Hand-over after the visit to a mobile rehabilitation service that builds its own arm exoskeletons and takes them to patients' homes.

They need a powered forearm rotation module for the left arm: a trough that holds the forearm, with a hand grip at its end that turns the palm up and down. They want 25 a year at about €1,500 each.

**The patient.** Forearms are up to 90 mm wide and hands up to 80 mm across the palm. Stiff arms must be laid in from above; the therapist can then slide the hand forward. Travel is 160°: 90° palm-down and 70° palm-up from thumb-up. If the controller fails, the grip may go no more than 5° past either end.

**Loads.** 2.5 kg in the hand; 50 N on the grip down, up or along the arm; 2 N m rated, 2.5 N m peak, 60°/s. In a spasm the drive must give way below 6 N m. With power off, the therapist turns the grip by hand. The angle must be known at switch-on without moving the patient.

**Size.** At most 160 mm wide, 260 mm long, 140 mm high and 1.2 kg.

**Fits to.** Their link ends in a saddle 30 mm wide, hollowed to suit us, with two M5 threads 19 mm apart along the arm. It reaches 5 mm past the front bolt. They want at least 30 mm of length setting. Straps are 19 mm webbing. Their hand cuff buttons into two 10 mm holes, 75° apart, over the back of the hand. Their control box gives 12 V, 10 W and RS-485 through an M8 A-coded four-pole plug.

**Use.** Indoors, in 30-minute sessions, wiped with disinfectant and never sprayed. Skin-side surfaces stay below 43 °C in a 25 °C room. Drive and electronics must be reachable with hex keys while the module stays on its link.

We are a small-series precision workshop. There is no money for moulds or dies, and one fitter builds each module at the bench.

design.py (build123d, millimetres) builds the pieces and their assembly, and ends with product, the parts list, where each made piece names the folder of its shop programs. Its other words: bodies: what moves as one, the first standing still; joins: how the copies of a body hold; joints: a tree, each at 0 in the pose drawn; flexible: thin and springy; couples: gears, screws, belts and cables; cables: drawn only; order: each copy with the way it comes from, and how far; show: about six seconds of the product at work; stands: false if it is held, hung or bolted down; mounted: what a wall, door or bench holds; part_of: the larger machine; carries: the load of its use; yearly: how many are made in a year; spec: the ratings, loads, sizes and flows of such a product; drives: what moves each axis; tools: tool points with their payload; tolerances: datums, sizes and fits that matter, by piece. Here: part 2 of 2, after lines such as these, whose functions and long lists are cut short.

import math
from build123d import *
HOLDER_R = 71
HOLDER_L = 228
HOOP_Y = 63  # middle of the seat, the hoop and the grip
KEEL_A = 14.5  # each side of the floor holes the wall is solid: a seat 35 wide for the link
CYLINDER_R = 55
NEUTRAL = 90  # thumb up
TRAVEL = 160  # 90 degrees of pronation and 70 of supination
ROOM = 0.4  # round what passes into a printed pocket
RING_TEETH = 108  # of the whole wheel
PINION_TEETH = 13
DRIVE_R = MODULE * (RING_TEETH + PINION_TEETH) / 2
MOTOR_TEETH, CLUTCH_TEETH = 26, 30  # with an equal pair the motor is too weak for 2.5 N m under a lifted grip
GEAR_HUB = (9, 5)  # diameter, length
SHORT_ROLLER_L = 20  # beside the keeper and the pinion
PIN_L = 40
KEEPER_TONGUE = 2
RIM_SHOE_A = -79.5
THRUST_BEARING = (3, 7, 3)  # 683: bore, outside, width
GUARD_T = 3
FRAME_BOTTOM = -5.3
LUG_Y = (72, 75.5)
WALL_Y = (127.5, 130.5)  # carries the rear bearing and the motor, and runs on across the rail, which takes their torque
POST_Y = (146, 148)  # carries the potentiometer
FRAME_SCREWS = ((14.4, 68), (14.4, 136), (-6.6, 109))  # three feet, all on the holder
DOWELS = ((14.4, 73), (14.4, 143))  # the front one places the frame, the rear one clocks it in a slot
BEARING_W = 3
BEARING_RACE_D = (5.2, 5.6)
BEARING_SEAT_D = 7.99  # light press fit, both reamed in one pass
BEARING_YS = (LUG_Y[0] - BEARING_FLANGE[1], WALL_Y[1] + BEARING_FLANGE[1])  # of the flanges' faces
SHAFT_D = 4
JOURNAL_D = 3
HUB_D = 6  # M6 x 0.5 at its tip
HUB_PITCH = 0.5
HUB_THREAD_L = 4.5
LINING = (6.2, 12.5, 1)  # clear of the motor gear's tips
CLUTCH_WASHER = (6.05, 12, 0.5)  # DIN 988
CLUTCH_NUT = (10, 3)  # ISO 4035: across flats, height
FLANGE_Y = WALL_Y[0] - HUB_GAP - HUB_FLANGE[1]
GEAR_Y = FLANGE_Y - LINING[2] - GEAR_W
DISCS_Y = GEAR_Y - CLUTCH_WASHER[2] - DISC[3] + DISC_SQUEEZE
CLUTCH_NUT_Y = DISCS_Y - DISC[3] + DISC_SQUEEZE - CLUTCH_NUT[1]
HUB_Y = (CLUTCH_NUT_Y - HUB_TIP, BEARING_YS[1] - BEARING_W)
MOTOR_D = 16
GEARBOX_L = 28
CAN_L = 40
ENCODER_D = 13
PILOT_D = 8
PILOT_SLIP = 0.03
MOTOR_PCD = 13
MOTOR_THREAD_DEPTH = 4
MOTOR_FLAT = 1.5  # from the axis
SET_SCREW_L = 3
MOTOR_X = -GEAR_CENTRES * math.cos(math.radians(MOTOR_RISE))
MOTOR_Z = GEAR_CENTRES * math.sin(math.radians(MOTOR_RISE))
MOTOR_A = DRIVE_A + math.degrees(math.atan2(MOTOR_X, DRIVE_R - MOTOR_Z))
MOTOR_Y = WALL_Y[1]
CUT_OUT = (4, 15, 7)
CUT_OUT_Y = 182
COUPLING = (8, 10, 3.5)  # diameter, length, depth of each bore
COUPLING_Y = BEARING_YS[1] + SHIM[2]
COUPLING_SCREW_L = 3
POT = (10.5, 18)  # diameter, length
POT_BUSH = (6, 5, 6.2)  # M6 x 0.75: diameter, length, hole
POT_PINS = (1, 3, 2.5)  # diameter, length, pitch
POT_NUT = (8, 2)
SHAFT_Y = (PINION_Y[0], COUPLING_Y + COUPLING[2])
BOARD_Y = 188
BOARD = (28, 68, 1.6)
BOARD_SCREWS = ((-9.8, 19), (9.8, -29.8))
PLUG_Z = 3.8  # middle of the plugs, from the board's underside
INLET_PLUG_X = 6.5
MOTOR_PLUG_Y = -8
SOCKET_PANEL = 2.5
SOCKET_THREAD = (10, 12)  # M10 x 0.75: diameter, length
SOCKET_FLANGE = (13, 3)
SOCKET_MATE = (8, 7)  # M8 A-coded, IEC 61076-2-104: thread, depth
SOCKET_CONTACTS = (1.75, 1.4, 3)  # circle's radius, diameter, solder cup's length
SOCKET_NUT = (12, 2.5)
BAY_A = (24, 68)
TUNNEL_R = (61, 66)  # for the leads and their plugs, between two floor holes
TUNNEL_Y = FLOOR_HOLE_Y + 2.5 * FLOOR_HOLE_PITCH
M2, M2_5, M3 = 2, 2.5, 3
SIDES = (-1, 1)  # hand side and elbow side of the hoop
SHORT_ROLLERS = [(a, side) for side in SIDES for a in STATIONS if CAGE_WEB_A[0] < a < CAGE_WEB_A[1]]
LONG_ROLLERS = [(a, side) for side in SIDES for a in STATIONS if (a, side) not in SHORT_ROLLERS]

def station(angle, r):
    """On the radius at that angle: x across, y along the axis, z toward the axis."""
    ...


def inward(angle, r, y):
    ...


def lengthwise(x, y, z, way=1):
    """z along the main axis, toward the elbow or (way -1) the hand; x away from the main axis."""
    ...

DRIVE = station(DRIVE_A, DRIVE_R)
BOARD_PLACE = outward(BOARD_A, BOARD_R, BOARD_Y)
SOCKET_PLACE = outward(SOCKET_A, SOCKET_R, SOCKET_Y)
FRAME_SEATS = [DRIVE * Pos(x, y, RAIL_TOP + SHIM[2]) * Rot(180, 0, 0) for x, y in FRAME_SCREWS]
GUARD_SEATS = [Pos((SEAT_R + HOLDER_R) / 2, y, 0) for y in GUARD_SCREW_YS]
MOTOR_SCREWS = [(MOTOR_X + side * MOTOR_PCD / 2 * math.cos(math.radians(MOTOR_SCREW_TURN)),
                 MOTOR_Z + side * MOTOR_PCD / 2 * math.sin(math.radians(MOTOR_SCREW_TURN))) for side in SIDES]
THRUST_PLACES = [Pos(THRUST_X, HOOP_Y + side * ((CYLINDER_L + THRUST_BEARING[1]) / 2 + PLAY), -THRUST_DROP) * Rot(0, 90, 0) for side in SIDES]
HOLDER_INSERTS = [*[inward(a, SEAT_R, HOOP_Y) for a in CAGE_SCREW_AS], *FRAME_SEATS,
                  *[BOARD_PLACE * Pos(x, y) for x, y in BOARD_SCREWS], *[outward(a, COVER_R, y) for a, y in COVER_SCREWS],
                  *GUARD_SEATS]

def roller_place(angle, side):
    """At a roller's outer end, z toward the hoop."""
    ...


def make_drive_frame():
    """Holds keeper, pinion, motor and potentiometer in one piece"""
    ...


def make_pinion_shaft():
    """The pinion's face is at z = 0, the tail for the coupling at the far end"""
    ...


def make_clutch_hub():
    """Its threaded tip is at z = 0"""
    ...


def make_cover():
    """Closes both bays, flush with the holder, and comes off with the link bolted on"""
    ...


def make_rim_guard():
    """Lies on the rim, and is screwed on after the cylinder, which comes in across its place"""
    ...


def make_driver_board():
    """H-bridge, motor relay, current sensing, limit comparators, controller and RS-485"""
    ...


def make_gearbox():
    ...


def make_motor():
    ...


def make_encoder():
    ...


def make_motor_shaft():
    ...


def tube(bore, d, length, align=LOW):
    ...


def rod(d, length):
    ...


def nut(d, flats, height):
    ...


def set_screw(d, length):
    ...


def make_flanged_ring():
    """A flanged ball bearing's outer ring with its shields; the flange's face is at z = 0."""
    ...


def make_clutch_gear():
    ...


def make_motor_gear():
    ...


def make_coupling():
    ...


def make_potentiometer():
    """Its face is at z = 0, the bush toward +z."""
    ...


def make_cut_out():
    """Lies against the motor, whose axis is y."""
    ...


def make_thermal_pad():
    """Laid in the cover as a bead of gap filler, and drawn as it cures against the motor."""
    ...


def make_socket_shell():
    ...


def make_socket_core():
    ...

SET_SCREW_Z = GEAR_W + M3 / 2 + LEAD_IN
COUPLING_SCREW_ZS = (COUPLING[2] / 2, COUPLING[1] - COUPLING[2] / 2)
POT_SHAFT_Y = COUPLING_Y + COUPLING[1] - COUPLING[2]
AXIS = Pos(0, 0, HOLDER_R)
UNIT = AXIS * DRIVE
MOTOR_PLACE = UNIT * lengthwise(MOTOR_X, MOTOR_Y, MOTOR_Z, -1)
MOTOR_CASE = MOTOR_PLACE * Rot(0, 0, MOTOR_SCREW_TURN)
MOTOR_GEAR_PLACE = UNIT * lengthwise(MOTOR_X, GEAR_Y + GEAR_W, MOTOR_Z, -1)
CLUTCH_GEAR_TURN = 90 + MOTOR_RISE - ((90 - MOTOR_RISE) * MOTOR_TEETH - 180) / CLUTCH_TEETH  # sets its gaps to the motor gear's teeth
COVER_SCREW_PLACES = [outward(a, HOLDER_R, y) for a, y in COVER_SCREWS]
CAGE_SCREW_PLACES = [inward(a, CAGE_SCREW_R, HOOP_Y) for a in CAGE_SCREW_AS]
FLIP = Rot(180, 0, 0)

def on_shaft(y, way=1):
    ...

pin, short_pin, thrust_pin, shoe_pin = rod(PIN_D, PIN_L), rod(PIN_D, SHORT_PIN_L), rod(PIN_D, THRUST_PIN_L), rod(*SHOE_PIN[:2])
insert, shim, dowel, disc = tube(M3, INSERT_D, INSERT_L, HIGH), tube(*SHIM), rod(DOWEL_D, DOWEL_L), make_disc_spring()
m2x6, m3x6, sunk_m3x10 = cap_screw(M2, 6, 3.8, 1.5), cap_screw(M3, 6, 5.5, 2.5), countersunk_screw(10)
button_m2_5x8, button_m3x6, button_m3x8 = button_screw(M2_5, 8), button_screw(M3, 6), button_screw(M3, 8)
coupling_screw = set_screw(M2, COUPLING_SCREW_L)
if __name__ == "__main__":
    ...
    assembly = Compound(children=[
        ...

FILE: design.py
        *[AXIS * place * thrust_pin for place in THRUST_PLACES],  # Thrust bearing pin
        *[AXIS * place * insert for place in HOLDER_INSERTS],  # Insert
        *[AXIS * place * shim for place in FRAME_SEATS],  # Mesh shim
        UNIT * make_drive_frame(),  # Drive frame-1
        *[UNIT * Pos(x, y, FRAME_BOTTOM) * FLIP * button_m3x8 for x, y in FRAME_SCREWS],  # Frame screw, thread lock
        *[UNIT * Pos(x, y, FRAME_BOTTOM) * dowel for x, y in DOWELS],  # Dowel
        on_shaft(BEARING_YS[0]) * make_flanged_ring(),  # Bearing outer ring-1
        on_shaft(BEARING_YS[0]) * tube(SHAFT_D, BEARING_RACE_D[0], BEARING_W),  # Bearing inner ring-1
        on_shaft(BEARING_YS[1], -1) * make_flanged_ring(),  # Rear bearing outer ring-1
        on_shaft(BEARING_YS[1], -1) * tube(JOURNAL_D, BEARING_RACE_D[0], BEARING_W),  # Rear bearing inner ring-1
        on_shaft(SHAFT_Y[0]) * make_pinion_shaft(),  # Pinion shaft-1
        on_shaft(HUB_Y[0]) * make_clutch_hub(),  # Clutch hub-1
        on_shaft(FLANGE_Y, -1) * tube(*LINING),  # Clutch lining-1
        on_shaft(GEAR_Y) * Rot(0, 0, CLUTCH_GEAR_TURN) * make_clutch_gear(),  # Clutch gear-1
        on_shaft(GEAR_Y, -1) * tube(*CLUTCH_WASHER),  # Clutch washer-1
        *[on_shaft(DISCS_Y, side) * disc for side in (1, -1)],  # Disc spring
        on_shaft(CLUTCH_NUT_Y) * nut(HUB_D, *CLUTCH_NUT),  # Clutch nut, thread lock-1
        on_shaft(BEARING_YS[1]) * shim,  # Spacer ring-1
        on_shaft(COUPLING_Y) * make_coupling(),  # Coupling-1
        *[UNIT * Pos(0, COUPLING_Y + z, -JOURNAL_D / 2 - COUPLING_SCREW_L) * FLIP * coupling_screw for z in COUPLING_SCREW_ZS],  # Coupling screw, thread lock
        on_shaft(POST_Y[1], -1) * make_potentiometer(),  # Potentiometer-1
        on_shaft(POT_SHAFT_Y) * rod(JOURNAL_D, POST_Y[1] - POT_SHAFT_Y - ROOM),  # Potentiometer shaft-1
        on_shaft(POST_Y[0], -1) * nut(POT_BUSH[0], *POT_NUT),  # Potentiometer nut-1
        MOTOR_CASE * make_gearbox(),  # Gearbox-1
        MOTOR_CASE * make_motor(),  # Motor-1
        MOTOR_CASE * make_encoder(),  # Encoder-1
        MOTOR_PLACE * make_motor_shaft(),  # Motor shaft-1
        *[UNIT * lengthwise(x, WALL_Y[0], z, -1) * m2x6 for x, z in MOTOR_SCREWS],  # Motor screw, thread lock
        MOTOR_GEAR_PLACE * make_motor_gear(),  # Motor gear-1
        MOTOR_GEAR_PLACE * Pos(MOTOR_FLAT + SET_SCREW_L, 0, SET_SCREW_Z) * Rot(0, 90, 0) * set_screw(M3, SET_SCREW_L),  # Set screw, thread lock-1
        UNIT * Pos(MOTOR_X, CUT_OUT_Y, MOTOR_Z) * make_cut_out(),  # Thermal cut-out-1
        AXIS * inward(MOTOR_A, 0, MOTOR_Y + (GEARBOX_L + CAN_L) / 2) * make_thermal_pad(),  # Thermal pad-1
        AXIS * BOARD_PLACE * make_driver_board(),  # Driver board-1
        *[AXIS * BOARD_PLACE * Pos(x, y, BOARD[2]) * m3x6 for x, y in BOARD_SCREWS],  # Board screw
        AXIS * make_cover(),  # Cover-1
        *[AXIS * place * button_m3x6 for place in COVER_SCREW_PLACES],  # Cover screw
        AXIS * make_rim_guard(),  # Rim guard-1
        *[AXIS * place * Pos(0, 0, GUARD_T) * button_m3x8 for place in GUARD_SEATS],  # Guard screw
        AXIS * SOCKET_PLACE * make_socket_shell(),  # Socket shell-1
        AXIS * SOCKET_PLACE * make_socket_core(),  # Socket core-1
        AXIS * SOCKET_PLACE * Pos(0, 0, -SOCKET_PANEL - SOCKET_NUT[1]) * Rot(0, 0, 30) * nut(SOCKET_THREAD[0], *SOCKET_NUT),  # Socket nut-1
    ])


def spot(place, *point):
    return [round(v, 3) for v in (AXIS * place * Pos(*point)).position]


def way(place, *direction):
    return [round(v, 5) for v in (place * Pos(*direction)).position - place.position]


def via(place, point, direction):
    return ["frame", spot(place, *point), way(place, *direction)]


def copies(name, count):
    return [f"{name}-{k + 1}" for k in range(count)]


def put(names, direction, travel=30):
    return {"put": [names] if isinstance(names, str) else names, "from": direction, "travel": travel}


def put_each(name, places):
    """A step for each screw or insert, along its own axis."""
    return [put(copy, way(place, 0, 0, 1), 15) for copy, place in zip(copies(name, len(places)), places)]


def thread(male, d, pitch, start, end):
    return {"male": male, "d": d, "pitch": pitch, "from": start, "to": end}


GEAR_MOTOR = "planetary gear motor 16 mm, ironless, reinforced gearbox 103:1, 12 V 0.75 A, 110 rpm, 0.45 N m, encoder"
POTENTIOMETER = "precision potentiometer 10.5 mm, 5 turns, 10k, 0.25 % linear, M6 bush, shaft 3"
FRONT_BEARING, REAR_BEARING = "flanged ball bearing MF84ZZ, 4 x 8 x 3", "flanged ball bearing MF83ZZ, 3 x 8 x 3"
SHIM_RING = {"bought": "shim ring 3 x 6 x 1, steel, DIN 988", "material": "steel", "finish": "steel", "grams": 0.2}
SOCKET = "panel socket M8 A-coded, 4 poles, solder cups, 30 V 3 A"
GREY, BLUE, IVORY = "#b9bcd2 plastic", "#0a7ff5 plastic", "#e4dfd0 plastic"
STEEL = {"material": "steel", "finish": "steel"}
STAINLESS = {"material": "stainless steel", "finish": "stainless steel"}  # where sweat and disinfectant reach
ROLLERS = list(zip(copies("Roller", len(LONG_ROLLERS)) + copies("Short roller", len(SHORT_ROLLERS)), LONG_ROLLERS + SHORT_ROLLERS))
PINS = list(zip(copies("Roller pin", len(LONG_ROLLERS)) + copies("Short roller pin", len(SHORT_ROLLERS)), LONG_ROLLERS + SHORT_ROLLERS))
THRUST_RINGS = list(zip(copies("Thrust bearing outer ring", 2), copies("Thrust bearing inner ring", 2)))
CLUTCH = ["Clutch hub-1", "Clutch lining-1", "Clutch gear-1", "Clutch washer-1", *copies("Disc spring", 2), "Clutch nut, thread lock-1"]
UP, DOWN, ELBOW, HAND, RIGHT = [0, 0, 1], [0, 0, -1], [0, 1, 0], [0, -1, 0], [1, 0, 0]
INSIDE, OUTSIDE = way(DRIVE, 0, 0, 1), way(DRIVE, 0, 0, -1)
BEND = 7.5  # radius of the leads' bends
LEAD_GAP = 1.2  # from the tunnel's walls to the middle of a lead


def across_keel(r, y):
    return [via(station(a, r), (0, y, 0), (1, 0, 0)) for a in (-KEEL_A / 2, BAY_A[0] / 3, BAY_A[0])]


def sensor_lead(start, x, y):
    """Along the lane at x, under the motor's lead, and through the tunnel at y."""
    r = TUNNEL_R[1] - LEAD_GAP
    return [via(DRIVE, start, (0, 1, 0)), via(DRIVE, (x, y - BEND, DRIVE_R - r + 1), (0, 1, -0.15)), via(DRIVE, (x + BEND, y, DRIVE_R - r), (1, 0, 0.1)),
            *across_keel(r, y), via(BOARD_PLACE, (-BOARD[0] / 2, BOARD_Y - y - 2, PLUG_Z), (1, 0, 0))]


product = {
    "name": "Forearm rotation module of a rehabilitation arm exoskeleton",
    "yearly": 25,
    "pieces": {
        "Holder": {"folder": "holder", "material": "PA12", "finish": GREY},
        "Cylinder": {"folder": "cylinder", "material": "PA12", "finish": BLUE},
        "Cage": {"folder": "cage", "material": "PA12", "finish": IVORY},
        "Cover": {"folder": "cover", "material": "aluminium 3003-H14", "finish": "#b9bcd2 paint"},
        "Rim guard": {"folder": "rim_guard", "material": "PA12", "finish": GREY},
        "Roller": {"folder": "roller", "material": "acetal (POM)", "finish": IVORY},
        "Short roller": {"folder": "short_roller", "material": "acetal (POM)", "finish": IVORY},
        "Keeper": {"folder": "keeper", "material": "brass C360", "finish": "brass"},
        "Guide shoe": {"folder": "guide_shoe", "material": "acetal (POM)", "finish": IVORY},
        "Drive frame": {"folder": "drive_frame", "material": "aluminium 6061-T6", "finish": "aluminium"},
        "Pinion shaft": {"folder": "pinion_shaft", "material": "stainless steel 303", "finish": "stainless steel"},
        "Clutch hub": {"folder": "clutch_hub", "material": "stainless steel 303", "finish": "stainless steel",
                       "threads": [thread(True, HUB_D, HUB_PITCH, [0, 0, 0], [0, 0, HUB_THREAD_L])]},
        "Driver board": {"folder": "driver_board", "material": "FR4", "finish": "green"},
        "Gearbox": {"bought": GEAR_MOTOR, **STEEL, "grams": 32,
                    "threads": [thread(False, M2, 0.4, [0, side * MOTOR_PCD / 2, 0], [0, side * MOTOR_PCD / 2, -MOTOR_THREAD_DEPTH]) for side in SIDES]},
        "Motor": {"bought": GEAR_MOTOR, "material": "steel", "finish": "blackened steel", "grams": 42},
        "Encoder": {"bought": GEAR_MOTOR, "material": "PBT", "finish": "black plastic", "grams": 4},
        "Motor shaft": {"bought": GEAR_MOTOR, **STEEL, "grams": 2},
        "Motor gear": {"bought": "spur gear module 0.5, 26 teeth, 4 wide, bore 4, hub with M3, steel C45", **STEEL, "grams": 5.5,
                       "threads": [thread(False, M3, 0.5, [MOTOR_FLAT, 0, SET_SCREW_Z], [GEAR_HUB[0] / 2, 0, SET_SCREW_Z])]},
        "Clutch gear": {"bought": "spur gear module 0.5, 30 teeth, 4 wide, bore 6, steel C45", **STEEL, "grams": 4.5},
        "Clutch lining": {"bought": "friction washer 6.2 x 12.5 x 1, resin-bonded carbon fabric, wet-running", "material": "phenolic laminate", "finish": "dark brown plastic", "grams": 0.2},
        "Clutch washer": {"bought": "shim ring 6 x 12 x 0.5, steel, DIN 988", **STEEL, "grams": 0.3},
        "Disc spring": {"bought": "disc spring DIN 2093 A, 12.5 x 6.2 x 0.7, 660 N", "material": "spring steel 51CrV4", "finish": "phosphated, dark grey",
                        "grams": 0.51, "flexible": True},
        "Clutch nut, thread lock": {"bought": "ISO4035 M6x0.5"},
        "Bearing outer ring": {"bought": FRONT_BEARING, **STEEL, "grams": 0.5},
        "Bearing inner ring": {"bought": FRONT_BEARING, **STEEL, "grams": 0.2},
        "Rear bearing outer ring": {"bought": REAR_BEARING, **STEEL, "grams": 0.5},
        "Rear bearing inner ring": {"bought": REAR_BEARING, **STEEL, "grams": 0.3},
        "Thrust bearing outer ring": {"bought": "BEARING 683", **STAINLESS},
        "Thrust bearing inner ring": {"bought": "BEARING 683", **STAINLESS},
        "Coupling": {"bought": "Oldham coupling 8 x 10, bores 3, set screws M2", "material": "aluminium", "finish": "aluminium", "grams": 1,
                     "threads": [thread(False, M2, 0.4, [JOURNAL_D / 2, 0, z], [COUPLING[0] / 2, 0, z]) for z in COUPLING_SCREW_ZS]},
        "Potentiometer": {"bought": POTENTIOMETER, "material": "PBT", "finish": "dark blue plastic", "grams": 6,
                          "threads": [thread(True, POT_BUSH[0], 0.75, [0, 0, 0], [0, 0, POT_BUSH[1]])]},
        "Potentiometer shaft": {"bought": POTENTIOMETER, **STAINLESS, "grams": 0.5},
        "Potentiometer nut": {"bought": "thin panel nut M6x0.75, hexagon 8, 2 thick, brass", "material": "brass", "finish": "nickel", "grams": 0.52,
                              "threads": [thread(False, POT_BUSH[0], 0.75, [0, 0, 0], [0, 0, POT_NUT[1]])]},
        "Thermal cut-out": {"bought": "bimetal thermal cut-out 15 x 7 x 3.5, 50 C, opens when hot, gold contacts", "material": "PBT", "finish": "white plastic", "grams": 1.5},
        "Thermal pad": {"bought": "thermal pad formed in place, two-part gap filler, 3 W/mK, 0.45 ml", "material": "silicone", "finish": "grey rubber", "grams": 1.4},
        "Socket shell": {"bought": SOCKET, "material": "brass, nickel plated", "finish": "nickel", "grams": 5,
                         "threads": [thread(True, SOCKET_THREAD[0], 0.75, [0, 0, -SOCKET_THREAD[1]], [0, 0, 0]),
                                     thread(False, SOCKET_MATE[0], 1, [0, 0, SOCKET_FLANGE[1] - SOCKET_MATE[1]], [0, 0, SOCKET_FLANGE[1]])]},
        "Socket core": {"bought": SOCKET, "material": "pa66", "finish": "black plastic", "grams": 1.3},
        "Socket nut": {"bought": SOCKET, "material": "brass, nickel plated", "finish": "nickel", "grams": 1,
                       "threads": [thread(False, SOCKET_THREAD[0], 0.75, [0, 0, 0], [0, 0, SOCKET_NUT[1]])]},
        "Roller pin": {"bought": "ISO2338 3x40", **STAINLESS},
        "Short roller pin": {"bought": "ISO2338 3x28", **STAINLESS},
        "Thrust bearing pin": {"bought": "ISO2338 3x16", **STAINLESS},
        "Shoe pin": {"bought": "ISO2338 2x10", **STAINLESS},
        "Dowel": {"bought": "ISO2338 2.5x8"},
        "Mesh shim": SHIM_RING,
        "Spacer ring": SHIM_RING,
        "Insert": {"bought": "INSERT M3x4"},
        "Cage screw": {"bought": "ISO10642 M3x10", **STAINLESS},
        "Frame screw, thread lock": {"bought": "ISO7380 M3x8"},
        "Cover screw": {"bought": "ISO7380 M3x6", **STAINLESS},
        "Guard screw": {"bought": "ISO7380 M3x8", **STAINLESS},
        "Keeper screw, thread lock": {"bought": "ISO7380 M2.5x8"},
        "Shoe screw": {"bought": "ISO4762 M2x6"},
        "Board screw": {"bought": "ISO4762 M3x6"},
        "Motor screw, thread lock": {"bought": "ISO4762 M2x6"},
        "Set screw, thread lock": {"bought": "ISO4026 M3x3"},
        "Coupling screw, thread lock": {"bought": "ISO4026 M2x3"},
    },
    "bodies": {
        "frame": ["Holder-1"],
        "cylinder": ["Cylinder-1"],
        "pinion": ["Pinion shaft-1", *CLUTCH, "Bearing inner ring-1", "Rear bearing inner ring-1", "Spacer ring-1", "Coupling-1",
                   *copies("Coupling screw, thread lock", 2), "Potentiometer shaft-1"],
        "motor": ["Motor shaft-1", "Motor gear-1", "Set screw, thread lock-1"],
        **{name.lower(): [name] for name, _ in ROLLERS + THRUST_RINGS},
    },
    "joins": [
        *[[name, "Holder-1", "press"] for name in copies("Insert", len(HOLDER_INSERTS))],
        # Cyanoacrylate at the pins' outer ends, thermal adhesive under the cut-out
        *[[name, "Cage-1", "glue"] for name in [*dict(PINS), *copies("Shoe pin", 2)]],
        *[[name, "Holder-1", "glue"] for name in copies("Thrust bearing pin", 2)],
        ["Thermal cut-out-1", "Motor-1", "glue"],
        ["Thermal pad-1", "Cover-1", "glue"],
        *[[name, "Drive frame-1", "press"] for name in [*copies("Dowel", 2), "Bearing outer ring-1", "Rear bearing outer ring-1"]],
        ["Socket core-1", "Socket shell-1", "press"],  # as sold
    ],
    "joints": [
        # The range is the controller's; the limit comparators answer just outside it, and the track's ends meet a shoe or the keeper after OVERRUN
        {"name": "forearm", "type": "hinge", "on": "frame", "moves": "cylinder", "at": [0, HOOP_Y, HOLDER_R], "axis": ELBOW, "range": [0, TRAVEL]},
        {"name": "pinion", "type": "hinge", "on": "frame", "moves": "pinion", "at": spot(DRIVE, 0, LUG_Y[0], 0), "axis": ELBOW},
        {"name": "motor", "type": "hinge", "on": "frame", "moves": "motor", "at": spot(DRIVE, MOTOR_X, MOTOR_Y, MOTOR_Z), "axis": ELBOW},
        *[{"name": name.lower(), "type": "hinge", "on": "frame", "moves": name.lower(), "at": spot(roller_place(*at), 0, 0, SHORT_ROLLER_L / 2), "axis": ELBOW}
          for name, at in ROLLERS],
        *[{"name": name.lower(), "type": "hinge", "on": "frame", "moves": name.lower(), "at": spot(place, 0, 0, THRUST_BEARING[2] / 2), "axis": RIGHT}
          for (name, _), place in zip(THRUST_RINGS, THRUST_PLACES)],
    ],
    # The short rollers turn only while the shell lies on them, and a thrust bearing only while the grip is pushed; they have no couple
    "couples": [{"follows": "pinion", "drive": "forearm", "ratio": -RING_TEETH / PINION_TEETH, "between": ["Pinion shaft-1", "Cylinder-1"]},
                {"follows": "motor", "drive": "pinion", "ratio": -CLUTCH_TEETH / MOTOR_TEETH, "between": ["Motor gear-1", "Clutch gear-1"]},
                *[{"follows": name.lower(), "drive": "forearm", "between": [name, "Cylinder-1"], "friction": True} for name, _ in ROLLERS[:len(LONG_ROLLERS)]]],
    # Track and band run in silicone grease, the steel gears and the clutch in synthetic gear grease.
    # With 50 N down or along the arm, 2 N m asks 0.31 N m of the gearbox and 2.5 N m asks 0.38; a 50 N lift asks more.
    # The clutch slips at 4.2 N m at the grip, which is 77 N on a tooth. The motor's 2 W of heat goes through the pad into the cover.
    "drives": [{"joint": "forearm", "by": ["Gearbox-1", "Motor shaft-1"], "rated": 2, "peak": 2.5, "speed": 60, "brake": False}],
    "tools": [{"on": "Cylinder-1", "at": [0, HOOP_Y, HOLDER_R], "payload_kg": 2.5}],
    # 12 V, 10 W: from the control box's fused medical adapter, through its latching stop button (which so cuts the drive),
    #   to the socket, and by the inlet lead to J1 with the RS-485 pair.
    # 5 V, 45 mA (90 while sending): from the board's 150 mA regulator, for controller, clock, transceiver, comparators, encoder and potentiometer.
    # Motor (0.75 A, chopper set to 0.72 A of its 0.78 A) on the board's H-bridge, encoder on two controller inputs: one six-core lead to J2.
    # Potentiometer (three cores) and thermal cut-out (two) share the plug J3. The angle is absolute, so there is no homing, after a stop or a slip;
    #   the controller checks it against the encoder. Two comparators, set by trimmers through the cover, are the limit switches:
    #   they, the cut-out and any broken core of J3 shut the bridge without the controller. No cable crosses the joint.
    #   There is no brake, but a relay shorts the motor's leads whenever the bridge is off; the bridge waits until it has opened.
    #   Pull-downs keep the bridge off while the controller starts, resets or is programmed.
    "cables": [
        {"d": 2.4, "finish": "black rubber", "through": [  # inlet lead
            via(SOCKET_PLACE, (0, 0, -SOCKET_THREAD[1] - SOCKET_CONTACTS[2]), (0, 0, -1)),
            via(SOCKET_PLACE, (0, -BEND, -SOCKET_THREAD[1] - SOCKET_CONTACTS[2] - BEND), (0, -1, 0)),
            via(BOARD_PLACE, (INLET_PLUG_X, BOARD[1] / 2, PLUG_Z), (0, -1, 0))]},
        {"d": 2, "finish": "grey rubber", "through": [  # motor and encoder
            via(DRIVE, (MOTOR_X + ENCODER_D / 2, TUNNEL_Y - 2.5, MOTOR_Z), (1, 0, 0)),
            *across_keel(TUNNEL_R[0] + LEAD_GAP, TUNNEL_Y - 2.5),
            via(BOARD_PLACE, (-BOARD[0] / 2, MOTOR_PLUG_Y, PLUG_Z), (1, 0, 0))]},
        {"d": 1.8, "finish": "black rubber", "through": sensor_lead((POT_PINS[2] / 2, POST_Y[1] + POT[1] + POT_PINS[1], 0), 0, TUNNEL_Y + 1)},
        {"d": 1.5, "finish": "white rubber", "through": sensor_lead((MOTOR_X + MOTOR_D / 2 + 2, CUT_OUT_Y + CUT_OUT[1] / 2, MOTOR_Z), -3, TUNNEL_Y + 3.2)},
    ],
    "order": [
        {"put": ["Holder-1"]},
        *put_each("Insert", HOLDER_INSERTS),
        *[put(list(rings), UP, 15) for rings in THRUST_RINGS],
        put(copies("Thrust bearing pin", 2), RIGHT, 25),
        {"put": ["Socket nut-1"], "path": [way(SOCKET_PLACE, 0, 0, -10), [0, 28, 0], way(SOCKET_PLACE, 0, 0, 20)]},
        put(["Socket shell-1", "Socket core-1"], way(SOCKET_PLACE, 0, 0, 1), 20),
        {"group": "bearing", "steps": [
            {"put": ["Cage-1"]},
            *[put(name, way(station(a, 0), 0, 0, 1), 15) for name, (a, _) in ROLLERS],
            *[put([name for name, at in PINS if at[1] == side], [0, side, 0], PIN_L + 5) for side in SIDES],
            *[put(name, way(station(RIM_SHOE_A, 0), 0, 0, 1), 15) for name in ("Guide shoe-2", "Guide shoe-3")],
            put(copies("Shoe pin", 2), HAND, 15)]},
        put("@bearing", UP, 70),
        *put_each("Cage screw", CAGE_SCREW_PLACES),
        {"group": "rotor", "steps": [
            {"put": ["Cylinder-1"]},
            {"put": ["Keeper-1"], "path": [[0, -KEEPER_TONGUE, 0], way(DRIVE, 0, 0, -15)]},
            put("Guide shoe-1", OUTSIDE, 15),
            put(copies("Shoe screw", 2), HAND, 10)]},
        put("@rotor", INSIDE, 80),
        {"group": "clutch", "steps": [{"put": CLUTCH[:1]}, *[put(name, HAND, 15) for name in CLUTCH[1:]]]},
        {"group": "drive", "steps": [
            {"put": ["Drive frame-1"]},
            put(copies("Dowel", 2), INSIDE, 10),
            put(["Bearing outer ring-1", "Bearing inner ring-1"], HAND, 20),
            {"put": ["Rear bearing outer ring-1", "Rear bearing inner ring-1"], "path": [[0, 4, 0], way(DRIVE, 0, 0, 15)]},
            put(["Gearbox-1", "Motor-1", "Encoder-1", "Motor shaft-1"], ELBOW, 20),
            put(copies("Motor screw, thread lock", 2), HAND, 8),
            {"put": ["@clutch"], "path": [[0, -1, 0], way(DRIVE, 0, 0, 20)]},
            put("Pinion shaft-1", HAND, 80),
            {"put": ["Motor gear-1"], "path": [[0, -8.2, 0], way(DRIVE, -20, 0, 0)]},
            put("Set screw, thread lock-1", OUTSIDE, 10),
            {"put": ["Spacer ring-1"], "path": [[0, 5, 0], way(DRIVE, 0, 0, 15)]},
            {"put": ["Coupling-1"], "path": [[0, 3.7, 0], way(DRIVE, 0, 0, 15)]},
            put("Potentiometer nut-1", INSIDE, 15),
            put(["Potentiometer-1", "Potentiometer shaft-1"], ELBOW, 12),
            put(copies("Coupling screw, thread lock", 2), OUTSIDE, 10),
            put("Thermal cut-out-1", way(DRIVE, 1, 0, 0), 10)]},
        put(copies("Mesh shim", 3), OUTSIDE, 15),
        put("@drive", OUTSIDE, 40),
        put(copies("Frame screw, thread lock", 3), OUTSIDE, 20),
        put(copies("Keeper screw, thread lock", 2), OUTSIDE, 20),
        put("Rim guard-1", UP),
        *put_each("Guard screw", GUARD_SEATS),
        put("Driver board-1", way(BOARD_PLACE, 0, 0, 1), 25),
        put(copies("Board screw", 2), way(BOARD_PLACE, 0, 0, 1), 20),
        {"group": "lid", "steps": [{"put": ["Cover-1"]}, put("Thermal pad-1", way(station(MOTOR_A, 0), 0, 0, 1), 10)]},
        put("@lid", DOWN, 60),
        *put_each("Cover screw", COVER_SCREW_PLACES),
    ],
    "show": [{"move": {"forearm": angle}, "seconds": seconds, "steady": True} for angle, seconds in ((NEUTRAL, 1.7), (TRAVEL, 1.3), (0, 3))],
    "carries": [{"on": ["Cylinder-1"], "newtons": 50}],
    "tolerances": {
        "Drive frame": {"general": "ISO 2768-mK", "features": [
            *[{"at": [0, sum(ys) / 2, 0], "d": BEARING_SEAT_D, "size": [-0.008, 0.007], "position": 0.05} for ys in (LUG_Y, WALL_Y)],
            {"at": [MOTOR_X, sum(WALL_Y) / 2, MOTOR_Z], "d": PILOT_D + PILOT_SLIP, "position": 0.05}]},
    },
    "stands": False,
    "mounted": ["Holder-1"],  # by two M5 screws through the floor; they, the straps and the pad belong to the exoskeleton
    "part_of": "arm exoskeleton",
    "spec": {
        "size": [2 * HOLDER_R, HOLDER_L, HOLDER_R + CYLINDER_R],
        "grams": 1000,
        "volts": 12,
        "watts": 10,
        "loads": [{"on": "Cylinder-1", "newtons": 50, "way": direction, "at": [0, HOOP_Y, HOLDER_R]} for direction in (UP, HAND)],
    },
}
